Subject: Folding drone for pulling pilot lines

Hello,

We supply stringing winches to builders of line trucks, who fit them into their vehicles. Their crews string overhead wires and ropeways, and the first thin line still crosses the valley on foot. We want to add a folding quadcopter that tows this pilot line from mast to mast and drops it on command. We expect to need about 100 a year.

The truck's locker takes 700 x 700 mm and 650 mm of height, with the drone on its own feet and nothing taken off. One person must unfold it by hand, without tools or loose parts. Our launch stand is marked out for 1,230 mm between opposite motors.

Ready to fly with batteries, it should weigh 10.7 kg. It must lift a payload of 10.4 kg and stay under the legal 25 kg at take-off. The line pulls with up to 150 N. If it snags at full thrust, the drone must still be able to let go. If power fails, it must keep hold.

Crews already charge the packs: 22.2 V, 12 Ah, 185 x 71 x 60 mm and 1.52 kg each. Two in series give 44.4 V. We want 30 minutes of unloaded hover on them, at about 950 W. The pilot needs a view of the ground ahead and must be able to tell nose from tail at a distance. It works outdoors, in dust and drizzle.

We can pay 7,500 euros apiece without batteries. The builder is a small machining shop that also bends tube and buys in mouldings. It has no laminating shop, and a mould must pay for itself within two years.

Please send us a proposal.

Regards,
Purchasing, line equipment

The designer's answer:

**What the flight asks for**

Just under the legal limit each rotor lifts 24.9 x 9.81 / 4 = 61 N. I size the rotors for 110 N each, 440 N in all, so that the drone can still climb and steer. The load cases follow from that:

- Hinge 295 mm inboard of the motor: 110 N x 0.295 m = 32 N m.
- Line snagged at full thrust, with the drone at 12.3 kg: √(440² − 121²) = 423 N.

**Rotors and folding**

| Choice | At the brief's limits | Result |
|---|---|---|
| Four rotors | 838 mm rotors, 32 mm between discs, 2.2 m² of disc | chosen |
| Six rotors | the same gap leaves 583 mm rotors and 1.6 m²; ideal hover power rises 17% | costs flight time |
| Fixed arms | 980 mm square over the motors | misses the locker |
| Arms that fold down | the arm's end comes 22 mm from the leg's centreline; tube and leg need 27 mm | hits the legs |
| Arms that fold sideways, all the same way round | about 620 mm square with the blades folded | chosen |

Each arm turns on a vertical pin 320 mm from the centre and 15 mm to the folding side, through 137 degrees. Each blade folds on its own pivot, 41 mm from the rotor's axis.

**A hinge that must not rattle**

A fork on the inner stub takes a 13 mm tongue in a 13.1 mm slot, 17 mm long. A simple latch would leave that 0.1 mm of play free, which is 0.1 / 17 x 295 = 1.7 mm at the motor. So a sleeve slides over the closed joint and screws on to the fork with an M45 x 1.5 thread. It pulls the full-diameter faces together, and the 4 mm pin is spared the bending load. O-rings keep the sleeve on the arm and stop it from unscrewing. Disc springs under the pin's head press the tongue's bronze washer on to the fork, so a folded arm stays where it is put.

**Arms and centre: price against stiffness**

The stubs and outer arms are 36 x 1.5 mm tube. The stubs lie in aluminium clamps between two 2 mm plates. Stress at the outer clamp is 110 N x 479 mm / 1,346 mm³ = 39 MPa.

The price aim and the lack of a laminating shop point to stock phenolic laminate, which the builder can saw and drill. It stands roughly 100 MPa in bending, but it is soft. At 7 GPa a plain cantilever of this length rises 110 x 479³ / (3 x 7,000 x 24,234) = 24 mm at full thrust; the metal hinge takes some of that away. Carbon-epoxy tube of the same size would be several times stiffer, and dearer. I accept phenolic for the first build only on condition of a stiffness test. The sockets would take carbon tube unchanged.

Between clamps and fork, the stub's only hole is in its side, where bending stress is least.

**Motors and blades**

Each rotor is driven directly, so there is no gearbox to carry or seal.

| Case | Torque needed | Motor gives |
|---|---|---|
| Hover at 24.9 kg, 2,600 rpm | 2.1 N m (estimate) | 3.0 N m rated |
| 110 N thrust, 3,500 rpm | 3.8 N m (estimate) | 5.2 N m peak |

Two sealed 6901-2RS bearings carry the shaft, preloaded by a wave washer. The motor sits on the lid of its controller's housing. Two dowels through housing, clamp and tube hold the thrust axis upright.

A blade of about 87 g, with its centre of mass 174 mm out, pulls 0.087 x 0.174 x 366² = 2.0 kN. A hardened 8 mm bush, held at both ends by hub and cap, takes this. Lift also tips the blade on its bush, with 55 N x 238 mm = 13.1 N m. In an eye 12 mm thick the edge would bear 2,000 / (8 x 12) + 6 x 13,100 / (8 x 12²) = 89 MPa, and moist nylon stands only about 100. So the eye is 16 mm thick, which brings this down to 54 MPa. Laid-up blades would need a shop that the builder doesn't have. At 800 blades a year, moulds for the two hands serve the price, so the blades are glass-filled nylon, with the thick root and neck cored by slots.

**Legs, packs and view**

The legs hang from collars on the arm stubs, outside the canopy. Two crossbars join them and carry two rails. The packs lie side by side on a tray on these rails, and the line hangs below it, on the drone's vertical centreline. A camera on the front crossbar looks 64 degrees down. Lamps in the arm ends are red in front and green behind.

**Letting go of a snagged line**

A hook held shut by a servo would need 423 N x 10 mm = 4.2 N m on a 10 mm lever, and it could open when power fails. Instead a 6 mm pin crosses a clevis and carries the line in double shear. The line pulls across it, so friction keeps it shut unpowered.

A 7 mm crank draws the pin back 13.2 mm, which clears the 8 mm slot by 0.7 mm. Allowing 0.6 for the dry friction of line and bushes together, a snag drags on the pin with about 255 N: 255 N x 7 mm = 1.8 N m. Friction in the crank's slot brings the estimate to 2.3 N m, against the servo's 3 N m peak; its rating is 1.5 N m, so it can give this only briefly.

**Pieces**

| Pieces | Material | Process |
|---|---|---|
| Centre plates, bridge | phenolic laminate | routed from sheet |
| Stubs, outer arms | phenolic laminate | sawn and drilled tube |
| Hinge fork and tongue | aluminium 7075-T6 | turned, then milled |
| Lock sleeve, motor base and bell | aluminium 6061-T6 | turned, then milled |
| Clamps, housings, collars, leg sockets, saddles | aluminium 6061-T6 | milled |
| Propeller hub and cap, clevis | aluminium 7075-T6 | milled |
| Blades | PA6-GF30 | injection moulded |
| Legs, side bars, skids, crossbars | aluminium 6061-T6 | tube, bent or sawn |
| Tee shells, canopy lugs, lead guides | PA12 | powder printed |
| Canopy | ASA | thermoformed, notches routed |
| Tray, camera bracket | aluminium 5052-H32 | cut and bent |
| Hinge pin, blade bush, release pin | stainless steel 420 | turned and ground |

Printing suits the small nylon parts, whose few hundred a year wouldn't repay moulds. The main bought parts are stators and magnet rings, controllers, bearings, servo, camera, flight electronics, connectors and foam feet.

**Power and leads**

The packs plug into the lower plate, with a 150 A fuse between them. Their plugs are the isolator. A board between the plates feeds each arm through its own 60 A fuse.

The leads run inside the tubes and through the open hinge. A nylon funnel keeps them off the fork's edges. A coil in the stub takes up the 33 mm of lead that unfolding gives back.

**Building and service**

1. The lower plate takes its sockets, bolts, clamps and upper plate.
2. Each arm is built on the bench and slid into slack clamps. A notch in its stub finds a screw head, which sets its angle. Four nuts then hold it. For repair, with the canopy off, its plugs are pulled and its leg collar's two screws are undone, and the same four nuts then free it.
3. The power board goes in through a hatch in the upper plate.
4. The landing gear is built on the bench and pushed into its sockets. The collars and tees are tightened with the drone on its feet.
5. Electronics, canopy, propellers and packs follow.

**Check against the brief**

| Target | Verdict |
|---|---|
| 1,230 mm between motors | met, 2 x 615 mm |
| Locker 700 x 700 x 650 mm | met, about 620 x 620 x 576 mm with the arms on their stops |
| Unfolds by hand, no loose parts | no tools or loose parts: met, with four captive sleeves; not shown that sleeves tightened by hand keep the hinge faces shut under the 32 N m at full thrust, so the preload a hand can give must be worked out before release |
| 10.7 kg ready to fly | missed, 12.3 kg; the machined and bent metal parts, about 4.7 kg in all, must lose 1.6 kg between them, a third of their mass. The leg tubes' walls are already down to 1 mm, so it must be worked out part by part whether the metal can spare that much and stay strong enough, at the cost of more milling |
| 10.4 kg payload, under 25 kg | take-off mass met, 22.7 kg; the 440 N of thrust against 223 N of weight is to be tested |
| 150 N line pull, release on a snag | to be tested; 2.3 N m on paper, against a peak of 3 N m |
| Keeps hold without power | to be tested; friction alone keeps the pin across the slot |
| 30 minutes of hover | missed, about 29: 533 Wh x 0.85 / 950 W, with 15% left in the packs; it takes the whole saving, down to 10.7 kg, to cure this with something in hand: at the same efficiency 950 W x (10.7 / 12.3)^1.5 = 771 W, and 453 Wh / 771 W is 35 minutes |
| 950 W in hover | to be tested; ideal power is 571 W, so 60% overall efficiency is needed |
| View ahead, nose told from tail | to be tested at distance |
| Dust and drizzle | to be tested; controllers are coated, but the motor shafts have no seals, so their bearings are sealed ones, at the cost of a little drag |
| 7,500 euros | not costed; stock laminate, moulded blades and printed small parts serve it. Whether the blade and canopy moulds pay for themselves within two years isn't shown either; their price must be set against what they save on each drone |

Weak spots that stay open:

- The phenolic arms are the main risk. They must pass a stiffness and vibration test before any free flight, or be changed to carbon-epoxy.
- The edge of the blade's eye bears an estimated 54 MPa at full thrust, against about 100 MPa for moist nylon. A blade that tears off could hit someone, so it needs a spin test before any flight.
- A line pulled more than about 40 degrees to the side rubs on a skid. The buyer must say whether it can come from so far aside; if so, the skids must move outward or the clevis must hang lower.

**Blade and arm tests first, then weight**

The model that follows still has the heavy metalwork. The blades' spin test, the phenolic arms' stiffness and vibration test and the missing figure for the hinge sleeves' preload hold up its release; so does the weight, unless the buyer will take 12.3 kg and 29 minutes.

design.py (build123d, millimetres) builds the pieces and their assembly, and ends with product, the parts list, where each made piece names the folder of its shop programs. Its other words: bodies: what moves as one, the first standing still; joins: how the copies of a body hold; joints: a tree, each at 0 in the pose drawn; stops: copies that meet at the end of a range; loops: pins that close a linkage; cables: drawn only; order: each copy with the way it comes from, and how far; show: about six seconds of the product at work; along: threaded on before the wire is fixed; carries: the load of its use; yearly: how many are made in a year; spec: the ratings, loads, sizes and flows of such a product; drives: what moves each axis; tools: tool points with their payload; balances: it walks, flies, swims or balances. Part 1 of 4:

FILE: design.py
"""Folding line-pulling quadcopter, 1,230 mm motor diagonal, drawn folded for transport. The nose points to -y."""

import math
from functools import cache

from build123d import *


# Axes. An arm's frame has its origin on the body's centre line and X along the open arm.
ARM_Z = 466
ARM_ANGLES = (225, 315, 45, 135)  # arms 1 to 4; 1 and 3 turn anticlockwise
HINGE_X, PIVOT_Y, FOLD_MAX = 320, 15, 137
MOTOR_X = 615
BLADE_PIVOT, BLADE_LENGTH = 41, 378

FOLDS = (135, 123, 137, 136)
HUB_ANGLES = (83, 86, 83, 84)
BLADE_FOLDS = ((97, -92.5), (92, -98), (97, -93), (92.5, -97))
SLEEVE_PARKED, SLEEVE_SPARE = 41, 6
BLADE_LEAD, BLADE_LAG, BLADES_MEET = 145, 98, 190.2  # a blade meets the hub ahead, nears the bell behind, and meets its fellow when their folds add up to this

# Metric threads: pitch and clearance hole
PITCH = {2.5: 0.45, 3: 0.5, 4: 0.7, 6: 1.0}
CLEAR = {2.5: 2.9, 3: 3.4, 4: 4.5, 6: 6.6}
SINK_RATIO = 2.24  # ISO 10642 head over thread
LEAD_IN = 0.5
RING_LEAD_L, RING_LEAD_ANGLE = 1.4, 15  # ISO 3601-2 lead-in, wherever an O-ring is pushed over an edge
RING_LEAD = RING_LEAD_L * math.tan(math.radians(RING_LEAD_ANGLE))

# Arm tubes
TUBE_D, TUBE_WALL, TUBE_SEAT = 36, 1.5, 36.2
STUB_FROM, OUTER_TO = 78, 671
CABLE_SLOT_X, CABLE_SLOT = 542, (32, 14)
LINER_WALL, LINER_FLANGE, LINER_FROM, LINER_SQUEEZE = 1.2, 2, 14.5, 0.4  # the grommet in that slot

# Hinge, measured along the arm from the pivot
SOCKET_D, NOSE_D = 41, 42.6
LOCK_THREAD, LOCK_PITCH = 45, 1.5  # M45 x 1.5
FORK_BACK, FORK_SEAT, THREAD_FROM, THREAD_TO, SLOT_FLOOR, JOINT_FACE = -50, -21, -17, -9, -7, 10
SLOT_H, TONGUE_H, TONGUE_TIP = 13.1, 13, -6.8
FORK_BORE, FORK_BORE_FROM, HINGE_BORE = 26, -10, 34
GUIDE_FLANGE, GUIDE_THROAT, GUIDE_WALL, GUIDE_PLAY = 1, 19, 1.2, 0.3  # a nylon funnel in the fork keeps the leads off its edges and 5 mm from where the tongue closes
STOP_FLAT = 20.5
PIN_D, PIN_HEAD_D, PIN_PLAY, PIN_FLAT_Y, PIN_FLAT_Z = 4, 6, 0.05, 11.5, 10.5
PIN_TOP, PIN_SLOT = 11.5, (1, 1.2)
PIN_SEAT, PIN_THREAD, PIN_RELIEF, PIN_TIP = -8.5, 3, (2.3, 1), -13.3  # screwed home on its shoulder in the lower cheek
# The pin's head squeezes disc springs from 2.9 to 2.5 high. They press the tongue's bronze washer on the lower cheek, which holds an arm where it is folded
DISC_STACK, FRICTION_WASHER, RECESS_D, RECESS_Z = (10, 4.2, 2.5), (10, 4.1, 0.5), 10.4, 3
THRUST_WASHER = (10, 4.1, 0.5)  # under the springs, PTFE face down, so that the tongue turns without dragging the pin round
PIN_HEAD_Z = RECESS_Z + THRUST_WASHER[2] + DISC_STACK[2]
EYE_R, NOTCH_R = 4, 3.2
WINDOW, WINDOW_Y, WINDOW_EDGE = (23, 9.4), -3.5, 0.8  # for the leads
COLLAR_D, COLLAR_FROM, COLLAR_TO = 43, 15.5, 19.5  # the sleeve pulls on it
TONGUE_BORE_FROM, TONGUE_SEAT, TONGUE_END = 12.5, 32, 75
RING_AT, RING_BORE, RING_CORD, RING_GROOVE = 72, 39, 2, 2.4
RIVET_AT, RIVET_HOLE, RIVET_HEAD, RIVET_CONE, RIVET_TOP = 42, 3.3, 6.7, 120, 20  # ISO 15984 3.2 x 8, for a grip of 3 to 5; its head is sunk under the sleeve's way
RIVET_SINK = 6.8
SLEEVE_D, SLEEVE_END, SLEEVE_STEP, SLEEVE_STEP_D = 50, 24, 17, 47
SLEEVE_THREAD_TO, SLEEVE_RELIEF, SLEEVE_BORE, SLEEVE_LIP_BORE = -7.5, 3.5, 43.3, 41.2
SLEEVE_GROOVES, SLEEVE_GROOVE, SLEEVE_GROOVE_FROM, SLEEVE_GROOVE_PITCH = 9, (1, 0.4), -14, 2.5
FLUTES, FLUTE_D, FLUTE_ROOT, FLUTE_FROM = 8, 20, 23.6, 9
GRIP_AT, GRIP_RING, GRIP_GROOVE = 22, (40.5, 1.5), 2  # an O-ring in the sleeve's lip, squeezed 17% on the tongue, keeps it from unscrewing

# Motor clamp and controller housing, from the motor's axis and the tube's axis
MCLAMP_L, MCLAMP_X, MCLAMP_TOP, MCLAMP_W = 108, 4, 20, 35
LUG_PITCH, LUG_L, LUG_W, LUG_BOTTOM, LUG_SCREW_Z, LUG_ROOT, SLIT = 34, 10, 18, -31, -25.5, -21, 2
BOX_SCREWS = [(MCLAMP_X + i * 40, j * 13) for i in (-1, 1) for j in (-1, 1)]
BOX_DOWELS, DOWEL, DOWEL_PRESS, DOWEL_HOLE = [(-40, 0), (38, 0)], (4, 6), 3.99, 4.05  # from the housing through clamp and tube; they set the motor upright and in its place
BOX_FROM, BOX_WIDE_TO, BOX_TO, BOX_W, BOX_WAIST, BOX_H, BOX_FLOOR, BOX_WALL = -95, -68, 62, 44, 38, 14, 2.5, 1.5
LID_SCREWS = [(i * 57, j * 17) for i in (-1, 1) for j in (-1, 1)]
BOX_BOSS_D, LID_T = 10, 3
ESC_SIZE, ESC_SCREW_X, ESC_BOSS_D, ESC_BOSS_H = (98, 31, 1.6), 27, 7, 2.2
PAD_SIZE, TRANSISTOR_H = (44, 28, 1.5), 1  # the transistors squeeze the pad by 20%
POCKET_END, POCKET_NECK, POCKET_R = 51, 11.5, 2.6
PHASE_X, PHASE_SLOT, PHASE_LANE = -41, (20, 12), 4.5  # the motor's leads come in at the inner end and run along the board
PHASE_PLUG, PHASE_PLUG_L, PHASE_PITCH, PHASE_MOUTH, PHASE_SOCKET_L, PHASE_Z = (20, 7.2), 10, 6.5, 47, 11, 5.3
MOTOR_Z = MCLAMP_TOP + BOX_H + LID_T

# Motor, from the underside of its base
FOOT_D, DISC_D, DISC_FROM, DISC_TO = 56, 102, 7, 9
DRUM_D, STATOR_SEAT, STATOR_Z, STATOR_D, STATOR_H, SLOTS, POLES = 74, 70, 16, 100, 10, 36, 42
COIL_HEAD = 3.5
TOWER_D, TOWER_TOP, SPOKES, SPOKE_TOP, WINDOW_CORNER = 30, 30, 6, 13, 3.2
BASE_SCREWS = [(22 * math.cos(math.radians(a)), 22 * math.sin(math.radians(a))) for a in (30, 150, 210, 330)]
BASE_WINDOW_R, SPOKE_W, VENT_R, VENT_W, VENTS, VENT_ARC = 33, 8, 43.5, 9, 8, 22
BEARING_BORE, BEARING_D, BEARING_W, BEARING_Z, BEARING_LAND = 12, 24, 6, (5, 24), 19.5  # 6901
FIXED_SEAT, SLIDING_SEAT, JOURNAL_D, BEARING_EDGE = 23.99, 24.01, 12.01, 0.3  # M7 below, H7 above, k6
PRELOAD_SPRING = (23.6, 17.5, 1.6)  # under the upper bearing, at its working height
BELL_D, BELL_BORE, BELL_FROM, BELL_CEILING, BELL_TOP, BELL_EDGE = 110, 107.4, 11, 32, 38, 2
BELL_STEP_D, MAGNETS_Z, YOKE_BORE, AIR_GAP = 104, (15, 27), 104.4, 0.4
PAD_D, PAD_TOP = 38, 40
FAN_FROM, FAN_TO, FAN_TOP, VANES, VANE_T = 19.5, 51.5, 36.5, 8, 2
RIM_HOLE_R, RIM_HOLES, RIM_HOLE_D = 49, 8, 1.5
PUTTY, PUTTY_AT = (5, 10, 1.2), (45.5, 0)  # each bell is spun with its magnets and shaft in, and balanced to G6.3 with putty between its vanes
SHAFT_HEAD, SHAFT_PRESS, SHAFT_END = (16, 2.5), 12.03, BEARING_Z[0]  # the retainer seats on its end
SHAFT_BORE = (8, 22)
SPACER_D, RETAINER_H = 15.5, 3.5

# Propeller hub and blades, from the underside of the hub
HUB_SCREWS = [(i * 12, j * 10) for i in (-1, 1) for j in (-1, 1)]
HUB_W, HUB_MID_L, HUB_END_D, HUB_T, HUB_BOSS_H, POST_D, POST_FOOT_D = 32, 36, 24, 4, 7, 11, 20
HUB_POCKET_X, HUB_POCKET = 22.5, (14, 7)
ROOT_D, ROOT_T, WASHER_D, WASHER_T, ROOT_HOLE = 24, 16, 22, 1, 8.2
BUSH_D, BUSH_PRESS, BUSH_HEAD, BUSH_PILOT, BUSH_PILOT_D = 8, 8.02, (10.5, 1.5), 2, 8.1  # pressed up through the hub, and let into the cap
DRAG_GAP, DRAG_WASHER, BUSH_EDGE = 0.7, (16, 8.2), 0.3  # an EN 16983 C 16 disc spring, rim down and squeezed from 0.9 to this gap, holds a blade where it is put
BUSH_L = ROOT_T + 2 * WASHER_T + DRAG_GAP
CAP_T, CAP_END_D, CAP_W, CAP_SLOT, CAP_SLOT_X, CAP_EDGE = 4, 26, 14, (14, 7), 18, 0.5
CAP_Z = HUB_BOSS_H + BUSH_L
BLADE_SCREW_L = 12
# Along the span: leading and trailing edge across, their heights, and the thickness. The neck is nearly as thick as the root
BLADE_ROWS = [(5, 10, -10, 0, 0, 14.8), (16, 13, -14, 0.5, -0.8, 14.8), (30, 16.5, -20.5, 2.5, -5.5, 11), (46, 21, -29.5, 4, -11.5, 7.5), (64, 24, -39.5, 5, -17, 5),
              (85, 25, -44, 5, -19.5, 5), (110, 24, -42, 5, -17, 4.8), (160, 21, -35.5, 4.5, -11, 4.4), (220, 19, -29.5, 4, -6, 3.8), (290, 16, -23, 3.5, -2.5, 3),
              (345, 13.5, -17.5, 3, -0.6, 2.4), (368, 12.5, -15.3, 2.8, 0, 2.2), (375, 11, -13.7, 2.6, 0.2, 2), (BLADE_LENGTH, 8, -10.5, 2.3, 0.5, 1.6)]
BLADE_EDGE, CAMBER_RISE = 0.8, 170  # from the root outward the upper side takes more of the thickness
# A blade is moulded in one shot. Root and neck are cored by round-bottomed slots that run with the load, so that they freeze without voids
# The neck is cored from below, the root from above, under its washer: lift tips the blade on its bush, so the root's lower side carries the pull and is left whole
# Each slot in the neck: its place across, and at either end its place along the span and the height of its floor
NECK_SLOTS = [(11, (18, 2), (52, 2)), (6, (10, 2.8), (52, 0)), (1, (8, 3.5), (52, -2)), (-4, (9, 2.2), (48, -3.6)), (-9, (18, -1), (42, -4.6))]
ROOT_SLOT_R, ROOT_SLOT_ARC, ROOT_SLOT_FLOOR, CORING_W, CORING_DRAFT = 8, (50, 160), -4, 1.6, 1

# Lamp in the end of each arm
LENS_D, LENS_FLANGE, LENS_PLUG_D, LENS_PLUG_L, LENS_SEAT, LENS_ROOM = 36, 3, 32.7, 12, (30.2, 5), (27, 12.5)
LENS_RING_AT, LENS_RING, LENS_GROOVE = -3, (30.5, 1.5), 2  # squeezed 17% in the tube
LAMP_D, LAMP_PAD_X, BOARD_T = 30, 6, 1.6

# Centre frame
PLATE_T, CLAMP_H, CLAMP_W, CLAMP_T, CLAMP_BOLT_Y, CLAMP_AT = 2, 20.5, 52, 8, 22, (88, 132)
CLAMP_GAP = 0.2  # the halves draw shut and then bear on each other, so tube and crowns see 900 N of hoop force and no more
KEY_AT, KEY_PLATE_HOLE, KEY_NOTCH = 80, 4.1, 7.1
LOWER_Z, UPPER_Z = ARM_Z - CLAMP_H - PLATE_T, ARM_Z + CLAMP_H
LOWER_OUTLINE = [(46, -178), (68, -160), (75, -134), (135, -76), (112, -25), (112, 30), (141, 85), (52, 182)]
UPPER_OUTLINE = [(30, -135), (68, -128), (124, -74), (96, -28), (96, 28), (124, 74), (68, 128), (30, 135)]
POSTS, POST_OD = [(i * 72, j * 22) for i in (-1, 1) for j in (-1, 1)], 7
LOWER_WINDOWS, LOWER_WINDOW_D = [(-84, 0), (84, 0), (0, -100), (0, 0), (0, 100)], 34
HATCH, BRIDGE = (124, 124, 20), (160, 64, 8)  # the power board lifts out through the upper plate once the bridge is off
GROMMETS, GROMMET_HOLE = [(-52, -138), (30, -72)], 14
FUSE_AT, FUSE_HOLDER, FUSE_EARS, FUSE_STUDS, EAR_T = (0, 118), (48, 20, 16), 58, 30, 3  # MIDI pattern
SOCKETS, SOCKET_CUT, SOCKET_EARS = [(-48, 146), (48, 146)], (32.4, 14.4, 2.2), 42  # battery sockets
POWER_SIZE, POWER_FLAT, POWER_HOLES, STANDOFF_H = 120, 54, [(53, 0), (0, 53), (-53, 0), (0, -53)], 6
TERMINALS, TERMINAL, TERMINAL_PINS, TERMINAL_PITCH, TERMINAL_HOLE = [(-10.5, 29), (10.5, 29)], (13, 13, 9), 5, 2.54, 1.5  # M5, for the battery leads' lugs
TERMINAL_PIN, LUG_PALM, LUG_BARREL, LUG_BARREL_FROM = (1.53, 3.5), (10, 1.5), (7.5, 11), 8
XT60_PIN_R, XT60_PIN_HOLE = 37, 2.7
# Each voltage has a socket that no other's plug fits: its length, width and height, and the height with the plug in
LAMP_SOCKET, LAMP_SOCKET_AT = (7.4, 5.75, 7, 9), (48, -15)  # JST XH, 2 ways, 12 V
LEAD_SOCKET, VIDEO_SOCKETS = (9.9, 5.75, 7, 9), [(-6, -40), (6, -40)]  # JST XH, 3 ways, 12 V and video: transmitter, camera
SERVO_SOCKET, SERVO_SOCKET_AT, VH_PITCH, VH_PIN_HOLE = (11.8, 8.5, 10.9, 16.5), (8, -28), 3.96, 1.7  # JST VH, 3 ways, 5 V
MODULE_SOCKET, MODULE_SOCKET_AT, XT30_PITCH, XT30_PIN_HOLE = (10.2, 5.2, 8, 14), (0, 42), 5, 1.8  # XT30, battery voltage
POWER_Z = LOWER_Z + PLATE_T + STANDOFF_H
XT60, XT60_L, BATTERY_PLUG, BATTERY_PLUG_L, SOCKET_DROP, SOCKET_RISE = (15.6, 8.2), 16, (32, 14), 22, 9, 10

# Flight electronics on the upper plate and its bridge: length, width, height
DECK_Z = UPPER_Z + PLATE_T
BRIDGE_TOP = DECK_Z + PLATE_T
CONTROLLER, DAMPER = (58, 39, 17), (39, 58, 3)
POWER_MODULE, POWER_MODULE_AT = (40, 28, 11), (0, 84)
RECEIVER, RECEIVER_AT = (47, 25, 14), (45, 0)
GNSS, GNSS_AT = (50, 12), (0, -95)
PORT, WIDE_PORT, PORT_DEPTH, PORT_PLUG_L, PLUG_GRIP = (5, 3.6), (8.75, 3.6), 3, 6, 0.04  # JST GH, 3 and 6 ways
# A unit's ports: its front (-1) or rear (1) end, the place across it, and the size
CONTROLLER_PORTS = {"motor 1": (-1, -13, PORT), "motor 2": (-1, 13, PORT), "motor 3": (1, 13, PORT), "motor 4": (1, -13, PORT), "servo": (-1, 6, PORT), "radio": (1, 6, PORT),
                    "satellite": (-1, -4, WIDE_PORT), "supply": (1, -4, WIDE_PORT)}
MODULE_PORTS, RECEIVER_PORTS = {"module out": (-1, -4, WIDE_PORT)}, {"receiver": (1, 0, PORT)}

# Canopy. For each station from nose to tail: rim x and y, shoulder height, and x and y of the crease round the raised centre
CANOPY_STATIONS = [(0, -191, 461, 0, -143), (52, -185, 463, 35, -143), (76, -168, 482, 53, -131), (82, -139, 500, 68, -111), (109, -112, 504, 92, -94), (136, -86, 504, 113, -80),
                   (147, -75, 502, 107, -65), (132, -46, 500, 81, -48), (117, 2, 501, 64, -28), (125, 50, 500, 78, 23), (151, 79, 500, 98, 53), (149, 91, 505, 101, 75),
                   (120, 120, 514, 89, 95), (88, 152, 513, 66, 116), (58, 191, 509, 37, 141), (0, 194, 507, 0, 145)]
CANOPY_RIM, CANOPY_TOP, CANOPY_PEAK_Y, CANOPY_DRAFT, CANOPY_HEM = 443, 543, -30, 0.972, 12
CROWN_SIDE, CROWN_FRONT, CROWN_REAR = 17, 13, 7  # fall at 100 from the peak
CANOPY_WALL, CROWN_THINNING, GLUE_LINE, NOTCH_W = 1.65, 0.93, 0.2, 41
LUG_SCREWS = {"nose": [(-14, -148), (14, -148)], "tail": [(-14, 148), (14, 148)]}  # a driver passes inside the crossbars
CANOPY_LUG_W, CANOPY_LUG_L, CANOPY_LUG_H, CANOPY_LUG_BACK, CANOPY_LUG_WINDOW = 42, 56, 9, 6, (30, 24, 4)
ROOT_COLLAR_AT = (157.5, 157.5, 170.5, 170.5)
ROOT_FLANGE, ROOT_SLEEVE, ROOT_NECK, ROOT_BORE = (50, 4), (40, 14), (40, 7), 35.2

# Landing gear
LEG_D, LEG_WALL, LEG_SEAT, LEG_HOLE = 18, 1, 18.1, 4.5
SOCKET_BORE, SOCKET_MOUTH, LEG_SCREW_L = 18.4, 1, 25  # a leg screw passes the tube's near wall, and its tip clamps the far wall to the socket
COLLAR_X, LCOLLAR_L, LCOLLAR_FOOT, LCOLLAR_W, LCOLLAR_SCREW_Z = 200, 28, -29, 26, -24
LCOLLAR_SLIT_Y, LCOLLAR_SLIT, LCOLLAR_JAW_Y, LCOLLAR_JAW_RISE = 12, 1.5, 18, 1.5  # the slit is beside the foot, so the socket doesn't lock it
LOCATOR, LOCATOR_HOLE = (3, 4), 3.6  # a set screw in a hole in the stub's side places the collar, and lets it float 0.3 until the gear is in
LEG_X = COLLAR_X * math.cos(math.radians(45))
SOCKET_PITCH, SOCKET_OD, SOCKET_L, SOCKET_SHORT, SOCKET_FLOOR, RIB_W, RIB_OUT = 22, 22, 58, 32, 4, 8, 16
LEG_SCREW_Z, BAR_SCREW_Z = (-15, -31, -47), -20
SOCKET_Z = ARM_Z + LCOLLAR_FOOT
KNEE_Z, SKID_X, SKID_Z, TOE_Y, FOOT_R, SKID_END = 355, 235, 21, 274, 45, 160
FOAM_D, FOAM_BORE, FOAM_UP, FOAM_ALONG = 42, 17.5, 24, 16
COUPLING_D, COUPLING_L, COUPLING_LAND = 22, 32, (16, 2)
BAR_Z, BAR_BOLT_Y, BAR_EYE, BAR_EYE_REACH = 336, 30, (8, 4, 1), 18
CROSS_Z, CROSS_GAP = 305, 13
TEE_D, TEE_L, TEE_REACH, TEE_GAP, TEE_SCREW_X, TEE_BOSS = 23, 24, 30, 0.8, 20, (8, 12)
TEE_FLOOR = 12.8  # of the crossbar's socket, from the leg's axis: it leaves a web of 1.1 and clears the bar's end by 0.6
RAIL_X, RAIL, RAIL_WALL = 80, 15, 1.5
SADDLE_W, SADDLE_BACK, SADDLE_PLUG, SADDLE_PLUG_L, SADDLE_SCREW_X = 50, 15, 11.7, 16, 20
SADDLE_FRONT, SADDLE_RELIEF = 7.2, 2.1
CRUSH_D, CRUSH_BORE, CRUSH_HOLE, BAR_CRUSH_L, RAIL_CRUSH_L = 5, 3.2, 5.1, 17, 14  # spacers through one wall of a tube carry the screws' pull to the other

# Battery tray
TRAY_T, TRAY_R, TRAY_W, TRAY_LIP, TRAY_FROM, TRAY_TO = 1, 1.5, 175, 16, -74, 113
HEM_R, HEM_LEG = 1, 4  # the straps run over the hemmed lips
TRAY_Z = CROSS_Z + RAIL / 2
TRAY_EDGE = 0.2  # the windows' edges and the floor's ends are broken on both faces
TRAY_BOLT_Y = (-22, 28, 95)
TRAY_WINDOW, TRAY_WINDOW_Y = (104, 44, 10), (-30, 20, 70)
STOP_LEG, STOP_T, STOP_L, STOP_SCREW_X, STOP_SCREW_IN = 20, 1.5, 144, 58, 12
BATTERY, BATTERY_PAD_T = (71, 185, 60), 3
BATTERY_Y = (TRAY_FROM + TRAY_TO) / 2
STRAP_W, STRAP_T, STRAP_Y = 20, 1.2, (-50, 62)

# Line release, under the tray
RPLATE_T, RPLATE_FROM, RPLATE_TO = 3, -36, 36
RPLATE_WINDOWS = [((-45, 0), (52, 44, 8)), ((64.5, 0), (15, 44, 6))]
RPLATE_Z = TRAY_Z - RAIL_WALL - RAIL_CRUSH_L - RPLATE_T
CLEVIS_FROM, CLEVIS_TO, CLEVIS_W, CLEVIS_H, CLEVIS_SLOT, CLEVIS_SLOT_H, CLEVIS_SCREW_X = -13, 26, 14, 29, 8, 22, (-8.5, 20)
RPIN_D, RPIN_DROP, RPIN_TIP = 5.95, 20, -8.5
RBUSH, RBUSH_SEAT, RBUSH_X = (8.03, 6, 8), 8, (-12.5, 4.5, 17.5)  # PTFE-lined, so the pin runs dry
YOKE_X, YOKE_D, YOKE_L, YOKE_T, YOKE_SLOT = 34, 18, 13, 6, (13, 6.1)  # the crank pin works 2.3 to either side in a cross slot, whose ends leave room for clevis and servo to shift on their screws
CRANK_R, CRANK_SWING, CRANK_PIN, HORN_D, HORN_Z = 7, 140, (6, 3.2, 6.5), 20, (-16.5, -13)  # standard disc horn, four M3 on 14
RPIN_STROKE = 2 * CRANK_R * math.sin(math.radians(CRANK_SWING / 2))
SERVO_AT = (YOKE_X + RPIN_STROKE / 2, CRANK_R * (1 + math.cos(math.radians(CRANK_SWING / 2))) / 2)
SERVO_BODY, SERVO_HOLES, SERVO_OFFSET = (40.5, 20), (48, 10), 10  # standard servo pattern

# Camera on the front crossbar
CAMERA, CAMERA_AT, CAMERA_DIP, CAMERA_LENS, CAMERA_PIVOT = (38, 60, 21), (-198, 356), 64, (18, 8), 8
BRACKET_T, BRACKET_R, BRACKET_L, BRACKET_SCREW_X, BRACKET_RISE, BRACKET_END_R = 2, 2, 22, 8, 13, 8
TIE_X, RAIL_TIE_Y, TIE_BAND, TIE_TAIL, CAMERA_LEAD_D = -52, -130, (3.6, 1), 14, 5
TRANSMITTER, CAMERA_PLUG = (28, 24, 10), (18, 7, 7)

# Leads: diameters, and where they lie in the hinge, across and up
BATTERY_WIRE, ARM_WIRE, PHASE_WIRE, THIN_LEAD, SIGNAL_LEAD = 6.5, 4, 3, 3, 2
XT60_PITCH, BATTERY_PITCH = 7.2, 16
SLOT_LANES = {"plus": -3.2, "minus": 1, "signal": 4.3}
GRIPPED = [[(-1.5, 1, CAMERA_LEAD_D), (2.5, -2, THIN_LEAD)], [(0, 0, THIN_LEAD)]]  # the leads in each grommet
HINGE_LANES = {"plus": (1, 2.1), "minus": (1, -2.1), "signal": (4.2, -1.3), "lamp": (4.5, 1.3)}
COIL_FROM, COIL_TO, COIL_TURNS, COIL_R = 135, 265, 2, 4  # the leads lie coiled in the stub; the coil swells to a radius of 9 and takes up the 33 mm that opening gives back

MIN_Z, MAX_Z = (Align.CENTER, Align.CENTER, Align.MIN), (Align.CENTER, Align.CENTER, Align.MAX)


def sin(degrees):
    return math.sin(math.radians(degrees))


def cos(degrees):
    return math.cos(math.radians(degrees))


def polar(radius, degrees, across=0):
    return radius * cos(degrees) - across * sin(degrees), radius * sin(degrees) + across * cos(degrees)


def half_section(points, axis=Axis.Z):
    """The face to revolve about the axis, from (radius, place along the axis) corners."""
    corners = [(r, 0, a) if axis == Axis.Z else (a, r, 0) for r, a in points]
    return Face(Wire.make_polygon(corners))


# ---------------------------------------------------------------- Canopy

def crown(x, y):
    fall = CROWN_FRONT if y < CANOPY_PEAK_Y else CROWN_REAR
    return CANOPY_TOP - CROWN_SIDE * (x / 100) ** 2 - fall * ((y - CANOPY_PEAK_Y) / 100) ** 2


def smoothed(corners):
    """Twice the points, on the way to the B-spline that these corners frame."""
    points = [corners[0]]
    for a, b, c in zip(corners, corners[1:], corners[2:]):
        points += [(a + b) / 2, (a + b * 6 + c) / 8]
    return points + [(corners[-2] + corners[-1]) / 2, corners[-1]]


def canopy_profile(x, y, shoulder_z, crease_x, crease_y, bearing):
    """One station, from the hem below the rim over shoulder and crease to the middle."""
    rim, shoulder = Vector(x, y, CANOPY_RIM), Vector(x * CANOPY_DRAFT, y * CANOPY_DRAFT, shoulder_z)
    hem = Vector(x * 1.006, y * 1.006, CANOPY_RIM - CANOPY_HEM)
    peak, outline, circle = Vector(0, CANOPY_PEAK_Y), Vector(crease_x, crease_y - CANOPY_PEAK_Y), Vector(*polar(100, bearing))
    top = [peak + outline * share + circle * roundness for share, roundness in ((1, 0), (0.88, 0), (0.5, 0.14), (0.1, 0.26), (0, 0.12), (0, 0.04), (0, 0.02))]
    crease, *inner = [Vector(p.X, p.Y, crown(p.X, p.Y)) for p in top]
    return [hem, rim, rim + (shoulder - rim) * 0.45, rim + (shoulder - rim) * 0.8, shoulder, shoulder + (crease - shoulder) * 0.3, shoulder + (crease - shoulder) * 0.8, crease, *inner]


@cache
def canopy_body(wall=0.0):
    """The solid under the canopy's skin, or under a surface that lies a wall further in."""
    stations = CANOPY_STATIONS + [(-x, y, z, -u, v) for x, y, z, u, v in CANOPY_STATIONS[-2:0:-1]]
    count = len(stations)
    net = [canopy_profile(*s, 360 * k / count - 90) for k, s in enumerate(stations)]
    lines = []
    for before, line, after in zip(net[-1:] + net[:-1], net, net[1:] + net[:1]):
        frame = []
        for k, point in enumerate(line):
            up = sum(((b - a).normalized() for a, b in zip(line[max(k - 1, 0):k + 1], line[max(k - 1, 0) + 1:k + 2])), Vector())
            round_about = (after[k] - point).normalized() + (point - before[k]).normalized()
            frame.append(point - round_about.cross(up).normalized() * wall * (CROWN_THINNING if k > 5 else 1))
        frame[0].Z = CANOPY_RIM - CANOPY_HEM - wall
        frame[-1].Z = frame[-2].Z = CANOPY_TOP - wall * CROWN_THINNING
        lines.append(smoothed(smoothed(frame)))
    rings = [Edge.make_bspline([poles[-1], *poles[:-1]], list(range(count + 1)), 3, periodic=True) for poles in zip(*lines)]
    return Solid.make_loft([Wire([ring.trim(0, 0.5), ring.trim(0.5, 1)]) for ring in rings])


def notch_sketch():
    with BuildSketch() as sketch:
        with Locations((0, -NOTCH_W / 2)):
            SlotOverall(2 * NOTCH_W, NOTCH_W, rotation=90)
    return sketch.sketch


@cache
def make_canopy():
    with BuildPart() as part:
        add(canopy_body())
        add(canopy_body(CANOPY_WALL), mode=Mode.SUBTRACT)
        split(bisect_by=Plane.XY.offset(CANOPY_RIM))
        for angle in ARM_ANGLES:
            side = Plane((*polar(CLAMP_AT[1], angle), ARM_Z), x_dir=polar(1, angle + 90), z_dir=polar(1, angle))
            extrude(side * notch_sketch(), COLLAR_X - CLAMP_AT[1], mode=Mode.SUBTRACT)
    return part.part


def canopy_lug(end):
    """A block bonded inside the canopy's skirt, with two inserts for screws from below"""
    screw_y = LUG_SCREWS[end][0][1]
    way = math.copysign(1, screw_y)
    with BuildPart() as part:
        with BuildSketch(Plane.XY.offset(LOWER_Z + PLATE_T)):
            with Locations((0, screw_y + way * (CANOPY_LUG_L / 2 - CANOPY_LUG_BACK))):
                Rectangle(CANOPY_LUG_W, CANOPY_LUG_L)
            with Locations((0, screw_y + way * (CANOPY_LUG_WINDOW[1] / 2 + CANOPY_LUG_BACK))):
                RectangleRounded(*CANOPY_LUG_WINDOW, mode=Mode.SUBTRACT)
        extrude(amount=CANOPY_LUG_H)
        add(canopy_body(CANOPY_WALL + GLUE_LINE), mode=Mode.INTERSECT)
        with Locations(*[(x, y, LOWER_Z + PLATE_T) for x, y in LUG_SCREWS[end]]):
            Cylinder(2, 7, align=MIN_Z, mode=Mode.SUBTRACT)
    return part.part


def make_nose_lug():
    return canopy_lug("nose")


def make_tail_lug():
    return canopy_lug("tail")


def make_root_collar():
    (flange_d, flange_t), (sleeve_d, sleeve_l), (neck_d, neck_l) = ROOT_FLANGE, ROOT_SLEEVE, ROOT_NECK
    with BuildPart() as part:
        revolve(half_section([(ROOT_BORE / 2, -neck_l), (neck_d / 2, -neck_l), (neck_d / 2, 0), (flange_d / 2, 0), (flange_d / 2, flange_t / 2),
                              (sleeve_d / 2 + 0.5, flange_t + 1), (sleeve_d / 2, sleeve_l), (ROOT_BORE / 2, sleeve_l)]))
        fillet(part.edges().filter_by(GeomType.CIRCLE).filter_by_position(Axis.Z, flange_t / 2, flange_t + 1), 2)
    return part.part


# ---------------------------------------------------------------- Blades

def upper_share(x):
    return min(0.5 + max(x - ROOT_D / 2, 0) / CAMBER_RISE, 0.85)


def blade_section(x, lead_y, trail_y, lead_z, trail_z, thickness):
    """A flat-bottomed aerofoil between two narrow edge lands."""
    shares = [0.15 * k / 10 + 0.85 * (k / 10) ** 2 for k in range(11)]

    def skin(side, part_of_thickness):
        bulge = [2.6 * math.sqrt(s + 0.004) * (1 - s) - 0.164 * (1 - s) for s in shares]
        return [Vector(x, lead_y + (trail_y - lead_y) * s, lead_z + (trail_z - lead_z) * s + side * (BLADE_EDGE / 2 + part_of_thickness * (thickness - BLADE_EDGE) * b / 0.9))
                for s, b in zip(shares, bulge)]

    upper, lower = skin(1, upper_share(x)), skin(-1, 1 - upper_share(x))
    steps = list(range(len(shares)))
    return Wire([Edge.make_spline(upper, parameters=steps), Edge.make_line(upper[-1], lower[-1]),
                 Edge.make_spline(lower[::-1], parameters=steps), Edge.make_line(lower[0], upper[0])])


def drafted_disc(d, thickness, draft):
    return turned([(0, -thickness / 2), (d / 2 - draft, -thickness / 2), (d / 2, 0), (d / 2 - draft, thickness / 2), (0, thickness / 2)]).rotate(Axis.Z, 180)


def coring(plan, floor):
    """A drafted slot up from below; plan is its outline at z = 0, and floor the plane where it ends."""
    with BuildPart() as part:
        extrude(Pos(0, 0, -ROOT_T) * offset(plan, ROOT_T * math.tan(math.radians(CORING_DRAFT)), mode=Mode.PRIVATE), 1.5 * ROOT_T, dir=(0, 0, 1), taper=CORING_DRAFT)
        split(bisect_by=floor, keep=Keep.BOTTOM)
        fillet(part.faces().filter_by(floor).edges(), 0.4 * CORING_W)
    return part.part


def neck_slot(y, inner, outer):
    (x0, z0), (x1, z1) = inner, outer
    with BuildSketch() as plan:
        with Locations(((x0 + x1) / 2, y)):
            SlotCenterToCenter(x1 - x0, CORING_W)
    return coring(plan.sketch, Plane((x0, y, z0), z_dir=(z0 - z1, 0, x1 - x0)))


def neck_slots():
    return [neck_slot(*slot) for slot in NECK_SLOTS]


def root_slots():
    """One on each side of the eye, down from above."""
    with BuildSketch() as plan:
        SlotArc(Edge.make_circle(ROOT_SLOT_R, start_angle=ROOT_SLOT_ARC[0], end_angle=ROOT_SLOT_ARC[1]), CORING_W)
    slot = coring(plan.sketch, Plane.XY.offset(-ROOT_SLOT_FLOOR)).mirror(Plane.XY)
    return [slot, slot.mirror(Plane.XZ)]


@cache
def solid_blade():
    with BuildPart() as part:
        add(Solid.make_loft([blade_section(*row) for row in BLADE_ROWS]))
        add(drafted_disc(ROOT_D, ROOT_T, 0.3))
        Hole(ROOT_HOLE / 2)
    return part.part


@cache
def make_anticlockwise_blade():
    with BuildPart() as part:
        add(solid_blade())
        add(root_slots() + neck_slots(), mode=Mode.SUBTRACT)
    return part.part


def make_clockwise_blade():
    with BuildPart() as part:
        add(mirror(make_anticlockwise_blade(), Plane.XZ, mode=Mode.PRIVATE))
    return part.part


# ---------------------------------------------------------------- Holes and outlines that several pieces share

def turned(points, axis=Axis.Z):
    return Solid.revolve(half_section(points, axis), 360, axis)


def tapped_hole(d, depth):
    """A blind thread down from z = 0, drilled two pitches deeper."""
    core, drilled = (d - PITCH[d]) / 2, depth + 2 * PITCH[d]
    return turned([(0, 0), (d / 2, 0), (d / 2, -depth), (core, -depth), (core, -drilled), (0, -drilled)])


def rivet_places(along):
    """Four planes round a socket at that place along X, facing outward."""
    return [Plane((along, *polar(RIVET_TOP, a)), z_dir=(0, *polar(1, a))) for a in (0, 90, 180, 270)]


def rivet_cone(d):
    """How far under the top of a rivet's head its cone has that diameter."""
    return (RIVET_HEAD - d) / 2 / math.tan(math.radians(RIVET_CONE / 2))


def rivet_hole():
    return turned([(0, 2), (RIVET_SINK / 2, 2), *[(d / 2, -rivet_cone(d)) for d in (RIVET_SINK, RIVET_HOLE)], (RIVET_HOLE / 2, -6), (0, -6)])


def both_sides(half):
    return half + [(-x, y) for x, y in reversed(half)]


def tube_along_x(length):
    return turned([(TUBE_D / 2 - TUBE_WALL, 0), (TUBE_D / 2, 0), (TUBE_D / 2, length), (TUBE_D / 2 - TUBE_WALL, length)], Axis.X)


def tangent_point(centre, radius, point, side):
    """Where a line from the point touches the circle; side is 1 or -1."""
    du, dv = point[0] - centre[0], point[1] - centre[1]
    u, v = polar(radius, math.degrees(math.atan2(dv, du) + side * math.acos(radius / math.hypot(du, dv))))
    return centre[0] + u, centre[1] + v


# ---------------------------------------------------------------- Arms and hinges

STUB_L = HINGE_X + FORK_SEAT - GUIDE_FLANGE - STUB_FROM
STUB_RIVET = HINGE_X - RIVET_AT - STUB_FROM
OUTER_FROM = HINGE_X + TONGUE_SEAT
OUTER_L = OUTER_TO - OUTER_FROM


def stub_notch():
    with BuildSketch() as sketch:
        with Locations((KEY_AT - STUB_FROM - KEY_NOTCH / 2, 0)):
            SlotCenterToCenter(KEY_NOTCH, KEY_NOTCH)
    return sketch.sketch


def make_arm_stub():
    """Its top and bottom are unbroken from the clamps to the fork, where it is bent most."""
    with BuildPart() as part:
        add(tube_along_x(STUB_L))
        with Locations(*rivet_places(STUB_RIVET)):
            Hole(RIVET_HOLE / 2, 6)
        extrude(stub_notch(), -TUBE_D, mode=Mode.SUBTRACT)
        with Locations(Plane((COLLAR_X - STUB_FROM, 0, 0), z_dir=(0, -1, 0))):
            Cylinder(LOCATOR_HOLE / 2, TUBE_D, align=MIN_Z, mode=Mode.SUBTRACT)
    return part.part


TUBE_MOUTH = [(TUBE_D / 2 - TUBE_WALL + RING_LEAD, OUTER_L), (TUBE_D / 2 - TUBE_WALL, OUTER_L - RING_LEAD_L)]  # for the lens's greased O-ring


def make_arm_tube():
    with BuildPart() as part:
        add(tube_along_x(OUTER_L))
        revolve(half_section([(0, OUTER_L), *TUBE_MOUTH, (0, OUTER_L - RING_LEAD_L)], Axis.X), Axis.X, mode=Mode.SUBTRACT)
        with Locations(*rivet_places(RIVET_AT - TONGUE_SEAT)):
            Hole(RIVET_HOLE / 2, 6)
        with BuildSketch():
            with Locations((CABLE_SLOT_X - OUTER_FROM, 0)):
                SlotOverall(*CABLE_SLOT)
        extrude(amount=TUBE_D, mode=Mode.SUBTRACT)
        with Locations(*[(MOTOR_X + x - OUTER_FROM, y) for x, y in BOX_DOWELS]):
            Cylinder(DOWEL_HOLE / 2, TUBE_D, align=MIN_Z, mode=Mode.SUBTRACT)
    return part.part


def make_arm_grommet():
    """Lines the leads' way from the tube into the controller housing; the tube's axis is X."""
    length, width = CABLE_SLOT
    with BuildPart() as part:
        with BuildSketch():
            SlotOverall(length + 2 * LINER_FLANGE, width + 2 * LINER_FLANGE)
        extrude(amount=MCLAMP_TOP + LINER_SQUEEZE)
        Cylinder(TUBE_D / 2, 2 * length, rotation=(0, 90, 0), mode=Mode.SUBTRACT)
        with BuildSketch(Plane.XY.offset(LINER_FROM)):
            SlotOverall(length, width)
        extrude(amount=MCLAMP_TOP + BOX_FLOOR + LEAD_IN - LINER_FROM)
        with BuildSketch():
            SlotOverall(length - 2 * LINER_WALL, width - 2 * LINER_WALL)
        extrude(amount=TUBE_D, mode=Mode.SUBTRACT)
    return part.part


FORK_OUTSIDE = [(NOSE_D / 2 - LEAD_IN, JOINT_FACE), (NOSE_D / 2, JOINT_FACE - LEAD_IN), (NOSE_D / 2, THREAD_TO), (LOCK_THREAD / 2, THREAD_TO - 1.2), (LOCK_THREAD / 2, THREAD_FROM + 1.2),
                (NOSE_D / 2, THREAD_FROM), (SOCKET_D / 2, THREAD_FROM), (SOCKET_D / 2, FORK_BACK + LEAD_IN), (SOCKET_D / 2 - LEAD_IN, FORK_BACK)]
FORK_INSIDE = [(TUBE_SEAT / 2 + LEAD_IN, FORK_BACK), (TUBE_SEAT / 2, FORK_BACK + LEAD_IN), (TUBE_SEAT / 2, FORK_SEAT), (HINGE_BORE / 2, FORK_SEAT), (HINGE_BORE / 2, FORK_BORE_FROM - (HINGE_BORE - FORK_BORE) / 2),
               (FORK_BORE / 2, FORK_BORE_FROM), (FORK_BORE / 2, JOINT_FACE)]
# What the tongue's shoulder sweeps, and the flat that it lands on, seen from above
FORK_RELIEF = [(THREAD_FROM - 5, STOP_FLAT), (4, STOP_FLAT), (JOINT_FACE + 2, PIVOT_Y - 3.5), (JOINT_FACE + 2, SOCKET_D), (THREAD_FROM - 5, SOCKET_D)]


def make_hinge_fork():
    with BuildPart() as part:
        revolve(half_section(FORK_OUTSIDE + FORK_INSIDE, Axis.X), Axis.X)
        with Locations((SLOT_FLOOR, 0, 0)):
            Box(SOCKET_D, 2 * SOCKET_D, SLOT_H, align=(Align.MIN, Align.CENTER, Align.CENTER), mode=Mode.SUBTRACT)
        with BuildSketch():
            Polygon(*FORK_RELIEF, align=None)
        extrude(amount=SOCKET_D, both=True, mode=Mode.SUBTRACT)
        with Locations((0, PIVOT_Y + 3, PIN_FLAT_Z)):  # spot face for the drill
            Cylinder(PIVOT_Y + 3 - PIN_FLAT_Y, SOCKET_D, align=MIN_Z, mode=Mode.SUBTRACT)
        with Locations((0, PIVOT_Y)):
            Cylinder(PIN_HEAD_D / 2, SOCKET_D, align=MIN_Z, mode=Mode.SUBTRACT)
            Cylinder(PIN_D / 2, -PIN_SEAT, align=MAX_Z, mode=Mode.SUBTRACT)
            Hole(PIN_THREAD / 2)
        with Locations(*rivet_places(-RIVET_AT)):
            add(rivet_hole(), mode=Mode.SUBTRACT)
    return part.part


def make_lead_guide():
    """Its flange is shut in between the fork's seat and the stub's end."""
    back, front, flange, throat, nose = FORK_SEAT - GUIDE_FLANGE, SLOT_FLOOR - GUIDE_PLAY, TUBE_SEAT / 2 - GUIDE_PLAY, GUIDE_THROAT / 2, FORK_BORE / 2 - GUIDE_PLAY
    mouth = HINGE_BORE / 2 - GUIDE_PLAY
    with BuildPart() as part:
        revolve(half_section([(mouth - GUIDE_WALL, back), (flange, back), (flange, FORK_SEAT), (mouth, FORK_SEAT), (throat + 1.5 * GUIDE_WALL, FORK_BORE_FROM), (nose, front - GUIDE_WALL), (nose, front),
                              (nose - GUIDE_WALL, front), (throat, FORK_BORE_FROM + 1), (throat, FORK_BORE_FROM - 2)], Axis.X), Axis.X)
        fillet([e for e in part.edges().filter_by(GeomType.CIRCLE) if abs(e.radius - throat) < 0.01], 3)
    return part.part


PIN_JOURNALS = [((PIN_D - PIN_PLAY) / 2, PIN_SEAT), ((PIN_D - PIN_PLAY) / 2, PIN_HEAD_Z), ((PIN_HEAD_D - PIN_PLAY) / 2, PIN_HEAD_Z), ((PIN_HEAD_D - PIN_PLAY) / 2, PIN_TOP - 0.3)]
PIN_POINT = [(PIN_THREAD / 2 - 0.4, PIN_TIP), (PIN_THREAD / 2, PIN_TIP + 0.4)]


def make_hinge_pin():
    relief_d, relief_l = PIN_RELIEF
    with BuildPart() as part:
        revolve(half_section([(0, PIN_TIP), *PIN_POINT, (PIN_THREAD / 2, PIN_SEAT - relief_l), (relief_d / 2, PIN_SEAT - relief_l), (relief_d / 2, PIN_SEAT), *PIN_JOURNALS,
                              (PIN_JOURNALS[-1][0] - 0.3, PIN_TOP), (0, PIN_TOP)]))
        with Locations((0, 0, PIN_TOP)):
            Box(2 * PIN_HEAD_D, *PIN_SLOT, align=MAX_Z, mode=Mode.SUBTRACT)
    return part.part


def make_friction_washer():
    return ring(*FRICTION_WASHER)


# The sleeve's O-ring goes on greased, up a lead-in at the tongue's end and another behind the stop ring's groove
GROOVE_LEAD, END_LEAD = [[(SOCKET_D / 2, edge - RING_LEAD_L), (SOCKET_D / 2 - RING_LEAD, edge)] for edge in (RING_AT - RING_GROOVE / 2, TONGUE_END)]
TONGUE_OUTSIDE = [(SOCKET_D / 2, TONGUE_TIP), (SOCKET_D / 2, COLLAR_FROM - 1), (COLLAR_D / 2, COLLAR_FROM), (COLLAR_D / 2, COLLAR_TO), (SOCKET_D / 2, COLLAR_TO),
                  *GROOVE_LEAD, (RING_BORE / 2, RING_AT - RING_GROOVE / 2), (RING_BORE / 2, RING_AT + RING_GROOVE / 2), (SOCKET_D / 2, RING_AT + RING_GROOVE / 2), *END_LEAD]
TONGUE_INSIDE = [(TUBE_SEAT / 2 + LEAD_IN, TONGUE_END), (TUBE_SEAT / 2, TONGUE_END - LEAD_IN), (TUBE_SEAT / 2, TONGUE_SEAT), (HINGE_BORE / 2, TONGUE_SEAT), (HINGE_BORE / 2, TONGUE_BORE_FROM)]


def tongue_relief():
    """What is cut from the tongue, seen from above: all round its eye, and the flank that stops the fold."""
    flank, stand_off = 180 - FOLD_MAX, STOP_FLAT - PIVOT_Y

    def at(along, across):
        u, v = polar(along, flank, across)
        return u, PIVOT_Y + v

    pivot, heel = (0, PIVOT_Y), (TONGUE_TIP - 1, PIVOT_Y - 7)
    touch = tangent_point(pivot, EYE_R, heel, -1)
    with BuildSketch() as sketch:
        with BuildLine():
            Line(heel, touch)
            ThreePointArc(touch, (0, PIVOT_Y + EYE_R), at(EYE_R, 0))
            FilletPolyline(at(EYE_R, 0), at(EYE_R, -stand_off), at(30, -stand_off), radius=NOTCH_R)
            Polyline(at(30, -stand_off), (heel[0], at(30, -stand_off)[1]), heel)
        make_face()
    return sketch.sketch


def tongue_window():
    with BuildSketch(Plane.YZ.offset(TONGUE_TIP)) as sketch:
        with Locations((WINDOW_Y, 0)):
            SlotOverall(*WINDOW)
    return sketch.sketch


LOWER_RECESS_Z = FRICTION_WASHER[2] - SLOT_H / 2


def make_hinge_tongue():
    with BuildPart() as part:
        revolve(half_section(TONGUE_OUTSIDE + TONGUE_INSIDE + [(0, TONGUE_BORE_FROM), (0, TONGUE_TIP)], Axis.X), Axis.X)
        with Locations(*[(JOINT_FACE, 0, side * (TONGUE_H + SOCKET_D) / 2) for side in (-1, 1)]):
            Box(SOCKET_D, 2 * SOCKET_D, SOCKET_D, align=(Align.MAX, Align.CENTER, Align.CENTER), mode=Mode.SUBTRACT)
        extrude(tongue_window(), TONGUE_SEAT, mode=Mode.SUBTRACT)
        chamfer(part.faces().sort_by(Axis.X)[0].inner_wires()[0].edges(), WINDOW_EDGE)
        extrude(tongue_relief(), SOCKET_D, both=True, mode=Mode.SUBTRACT)
        with Locations((0, PIVOT_Y)):
            Hole(PIN_D / 2)
        with Locations((0, PIVOT_Y, RECESS_Z), Plane((0, PIVOT_Y, LOWER_RECESS_Z), z_dir=(0, 0, -1))):
            Cylinder(RECESS_D / 2, TONGUE_H, align=MIN_Z, mode=Mode.SUBTRACT)
        with Locations(*rivet_places(RIVET_AT)):
            add(rivet_hole(), mode=Mode.SUBTRACT)
    return part.part


SLEEVE_OUTSIDE = [(SLEEVE_D / 2 - LEAD_IN, THREAD_FROM), (SLEEVE_D / 2, THREAD_FROM + LEAD_IN), (SLEEVE_D / 2, SLEEVE_STEP - 1.5), (SLEEVE_STEP_D / 2, SLEEVE_STEP),
                  (SLEEVE_STEP_D / 2, SLEEVE_END - LEAD_IN), (SLEEVE_STEP_D / 2 - LEAD_IN, SLEEVE_END)]

SLEEVE_INSIDE = [(SLEEVE_LIP_BORE / 2, SLEEVE_END), (SLEEVE_LIP_BORE / 2, COLLAR_TO), (SLEEVE_BORE / 2, COLLAR_TO), (SLEEVE_BORE / 2, SLEEVE_THREAD_TO + SLEEVE_RELIEF),
                 (LOCK_THREAD / 2 + 0.2, SLEEVE_THREAD_TO + SLEEVE_RELIEF), (LOCK_THREAD / 2 + 0.2, SLEEVE_THREAD_TO), (LOCK_THREAD / 2, SLEEVE_THREAD_TO),
                 (LOCK_THREAD / 2, THREAD_FROM + 0.3), (LOCK_THREAD / 2 + 0.3, THREAD_FROM)]


FLUTE_AXES = [(FLUTE_FROM, *polar(FLUTE_ROOT + FLUTE_D / 2, 360 * k / FLUTES)) for k in range(FLUTES)]


def make_lock_sleeve():
    """Drawn where it sits when locked; its grip is ribbed, and fluted at the step."""
    groove_w, groove_depth = SLEEVE_GROOVE
    with BuildPart() as part:
        revolve(half_section(SLEEVE_OUTSIDE + SLEEVE_INSIDE, Axis.X), Axis.X)
        with Locations((GRIP_AT, 0, 0)):
            Cylinder(GRIP_RING[0] / 2 + GRIP_RING[1], GRIP_GROOVE, rotation=(0, 90, 0), mode=Mode.SUBTRACT)
        with Locations(*[Plane.YZ.offset(SLEEVE_GROOVE_FROM + k * SLEEVE_GROOVE_PITCH) for k in range(SLEEVE_GROOVES)]):
            add(ring(SLEEVE_D + 2, SLEEVE_D - 2 * groove_depth, groove_w), mode=Mode.SUBTRACT)
        with Locations(*[Plane(at, z_dir=(1, 0, 0)) for at in FLUTE_AXES]):
            Cylinder(FLUTE_D / 2, SLEEVE_END, align=MIN_Z, mode=Mode.SUBTRACT)
    return part.part


# ---------------------------------------------------------------- Motor mount and controller housing

def motor_clamp_section():
    with BuildSketch() as sketch:
        Circle(SOCKET_D / 2)
        Rectangle(MCLAMP_W, MCLAMP_TOP, align=(Align.CENTER, Align.MIN))
        Rectangle(LUG_W, -LUG_BOTTOM, align=(Align.CENTER, Align.MAX))
        with Locations((0, MCLAMP_TOP)):
            Rectangle(SOCKET_D, SOCKET_D, align=(Align.CENTER, Align.MIN), mode=Mode.SUBTRACT)
        fillet(sketch.vertices().group_by(Axis.Y)[0], 2)
        Circle(TUBE_SEAT / 2, mode=Mode.SUBTRACT)
    return sketch.sketch


LUG_XS = [MCLAMP_X + k * LUG_PITCH for k in (-1, 0, 1)]


def make_motor_clamp():
    with BuildPart() as part:
        extrude(Plane.YZ.offset(MCLAMP_X) * motor_clamp_section(), MCLAMP_L / 2, both=True)
        chamfer(part.faces().sort_by(Axis.X)[0].inner_wires()[0].edges(), LEAD_IN)
        with Locations(*[(MCLAMP_X + k * LUG_PITCH, 0, LUG_ROOT) for k in (-1.5, -0.5, 0.5, 1.5)]):
            Box(LUG_PITCH - LUG_L, SOCKET_D, SOCKET_D, align=MAX_Z, mode=Mode.SUBTRACT)
        with Locations((MCLAMP_X, 0, 0)):
            Box(2 * MCLAMP_L, SLIT, SOCKET_D, align=MAX_Z, mode=Mode.SUBTRACT)
        with Locations(*[Plane((x, 0, LUG_SCREW_Z), z_dir=(0, 1, 0)) for x in LUG_XS]):
            Cylinder(CLEAR[3] / 2, LUG_W, align=MIN_Z, mode=Mode.SUBTRACT)
            Cylinder(3 / 2, LUG_W, align=MAX_Z, mode=Mode.SUBTRACT)
        with Locations(*[(x, y, MCLAMP_TOP) for x, y in BOX_SCREWS]):
            Cylinder(3 / 2, MCLAMP_TOP / 2 + 1, align=MAX_Z, mode=Mode.SUBTRACT)
        with Locations(*BOX_DOWELS):
            Cylinder(DOWEL_HOLE / 2, MCLAMP_TOP, align=MIN_Z, mode=Mode.SUBTRACT)
    return part.part


def box_outline():
    with BuildSketch() as sketch:
        Polygon((BOX_FROM, -BOX_W / 2), (BOX_WIDE_TO, -BOX_W / 2), (BOX_WIDE_TO + 3, -BOX_WAIST / 2), (LID_SCREWS[-1][0], -BOX_WAIST / 2), (LID_SCREWS[-1][0], -LID_SCREWS[-1][1]),
                (BOX_TO, -LID_SCREWS[-1][1]), (BOX_TO, LID_SCREWS[-1][1]), (LID_SCREWS[-1][0], LID_SCREWS[-1][1]), (LID_SCREWS[-1][0], BOX_WAIST / 2),
                (BOX_WIDE_TO + 3, BOX_WAIST / 2), (BOX_WIDE_TO, BOX_W / 2), (BOX_FROM, BOX_W / 2), align=None)
        with Locations(*LID_SCREWS):
            Circle(BOX_BOSS_D / 2)
        corners = [v for v in sketch.vertices() if abs(abs(v.Y) - BOX_WAIST / 2) < 0.01]
        fillet(corners, 3)
        fillet(sketch.vertices().group_by(Axis.X)[0], 2)
    return sketch.sketch


def box_pocket():
    inner, near, far = BOX_WAIST / 2 - BOX_WALL, BOX_FROM + BOX_WALL, BOX_TO - BOX_WALL
    half = [(near, BOX_W / 2 - BOX_WALL), (BOX_WIDE_TO - 1, BOX_W / 2 - BOX_WALL), (BOX_WIDE_TO - 1, POCKET_NECK), (-POCKET_END, POCKET_NECK), (-POCKET_END, inner),
            (POCKET_END, inner), (POCKET_END, POCKET_NECK), (far, POCKET_NECK)]
    with BuildSketch() as sketch:
        Polygon(*[(x, -y) for x, y in half], *reversed(half), align=None)
        fillet(sketch.vertices(), POCKET_R)
    return sketch.sketch


def make_controller_housing():
    with BuildPart() as part:
        extrude(box_outline(), BOX_H)
        extrude(Plane.XY.offset(BOX_FLOOR) * box_pocket(), BOX_H, mode=Mode.SUBTRACT)
        with Locations((-ESC_SCREW_X, 0), (ESC_SCREW_X, 0)):
            Cylinder(ESC_BOSS_D / 2, BOX_FLOOR + ESC_BOSS_H, align=MIN_Z)
            Hole(3 / 2)
        with BuildSketch():
            with Locations((CABLE_SLOT_X - MOTOR_X, 0)):
                SlotOverall(*CABLE_SLOT)
        extrude(amount=BOX_FLOOR, mode=Mode.SUBTRACT)
        with Locations(*BOX_DOWELS):
            Hole(DOWEL_PRESS / 2)
        with Locations(*[(x, y, BOX_FLOOR) for x, y in BOX_SCREWS]):
            add(turned([(0, 0), (3 * SINK_RATIO / 2, 0), (CLEAR[3] / 2, (CLEAR[3] - 3 * SINK_RATIO) / 2), (CLEAR[3] / 2, -BOX_FLOOR), (0, -BOX_FLOOR)]), mode=Mode.SUBTRACT)
        with Locations(*[(x, y, BOX_H) for x, y in LID_SCREWS]):
            add(tapped_hole(3, 8), mode=Mode.SUBTRACT)
    return part.part


def motor_plate_outline():
    with BuildSketch() as sketch:
        add(box_outline())
        with Locations(*LID_SCREWS):
            Circle(CLEAR[3] / 2, mode=Mode.SUBTRACT)
        with Locations(*BASE_SCREWS):
            Circle(CLEAR[4] / 2, mode=Mode.SUBTRACT)
        with Locations((PHASE_X, 0)):
            SlotOverall(*PHASE_SLOT, rotation=90, mode=Mode.SUBTRACT)
    return sketch.sketch


def make_motor_plate():
    with BuildPart() as part:
        extrude(motor_plate_outline(), LID_T)
    return part.part


def make_thermal_pad():
    with BuildPart() as part:
        with BuildSketch():
            RectangleRounded(*PAD_SIZE[:2], 2)
        extrude(amount=PAD_SIZE[2])
    return part.part


# ---------------------------------------------------------------- Motor

BASE_TOP_SIDE = [(TOWER_D / 2 - LEAD_IN, TOWER_TOP), (TOWER_D / 2, TOWER_TOP - LEAD_IN), (TOWER_D / 2, STATOR_Z + STATOR_H), (STATOR_SEAT / 2 - 0.03 - LEAD_IN, STATOR_Z + STATOR_H),
                 (STATOR_SEAT / 2 - 0.03, STATOR_Z + STATOR_H - LEAD_IN), (STATOR_SEAT / 2 - 0.03, STATOR_Z), (DRUM_D / 2, STATOR_Z), (DRUM_D / 2, DISC_TO), (DISC_D / 2, DISC_TO)]
BASE_UNDERSIDE = [(FOOT_D / 2 - LEAD_IN, 0), (FOOT_D / 2, LEAD_IN), (FOOT_D / 2, DISC_FROM - 3), (FOOT_D / 2 + 9, DISC_FROM), (DISC_D / 2, DISC_FROM)]
SPRING_Z = BEARING_Z[1] - PRELOAD_SPRING[2]
BASE_UPPER_BORE = [(SLIDING_SEAT / 2 + 0.3, TOWER_TOP), (SLIDING_SEAT / 2, TOWER_TOP - 0.3), (SLIDING_SEAT / 2, SPRING_Z), (BEARING_LAND / 2, SPRING_Z)]
BASE_LOWER_BORE = [(FIXED_SEAT / 2 + LEAD_IN, 0), (FIXED_SEAT / 2, LEAD_IN), (FIXED_SEAT / 2, BEARING_Z[0] + BEARING_W), (BEARING_LAND / 2, BEARING_Z[0] + BEARING_W)]


def sectors(inner, outer, count, web, corner, first):
    """A ring cut into windows by webs, the first of them at that angle."""
    with BuildSketch() as sketch:
        Circle(outer)
        Circle(inner, mode=Mode.SUBTRACT)
        with PolarLocations(outer, count, first):
            Rectangle(2 * outer - inner, web, mode=Mode.SUBTRACT)
        fillet([v for v in sketch.vertices() if abs(v.Y) > 0.01], corner)
    return sketch.sketch


def base_windows():
    return sectors(TOWER_D / 2 + LEAD_IN, BASE_WINDOW_R, SPOKES, SPOKE_W, WINDOW_CORNER, 180 / SPOKES)


def base_vents():
    with BuildSketch() as sketch:
        with PolarLocations(0, VENTS):
            SlotArc(Edge.make_circle(VENT_R, start_angle=-VENT_ARC / 2, end_angle=VENT_ARC / 2), VENT_W)
    return sketch.sketch


def make_motor_base():
    with BuildPart() as part:
        revolve(half_section(BASE_TOP_SIDE + BASE_UNDERSIDE[::-1] + BASE_LOWER_BORE + BASE_UPPER_BORE[::-1]))
        extrude(base_windows(), TOWER_TOP, dir=(0, 0, 1), mode=Mode.SUBTRACT)
        with Locations((0, 0, SPOKE_TOP)):
            add(ring(2 * BASE_WINDOW_R, TOWER_D + 2 * LEAD_IN, TOWER_TOP), mode=Mode.SUBTRACT)
        extrude(base_vents(), TOWER_TOP, dir=(0, 0, 1), mode=Mode.SUBTRACT)
        with Locations(*[Plane((x, y, 0), z_dir=(0, 0, -1)) for x, y in BASE_SCREWS]):
            add(tapped_hole(4, 9), mode=Mode.SUBTRACT)
    return part.part
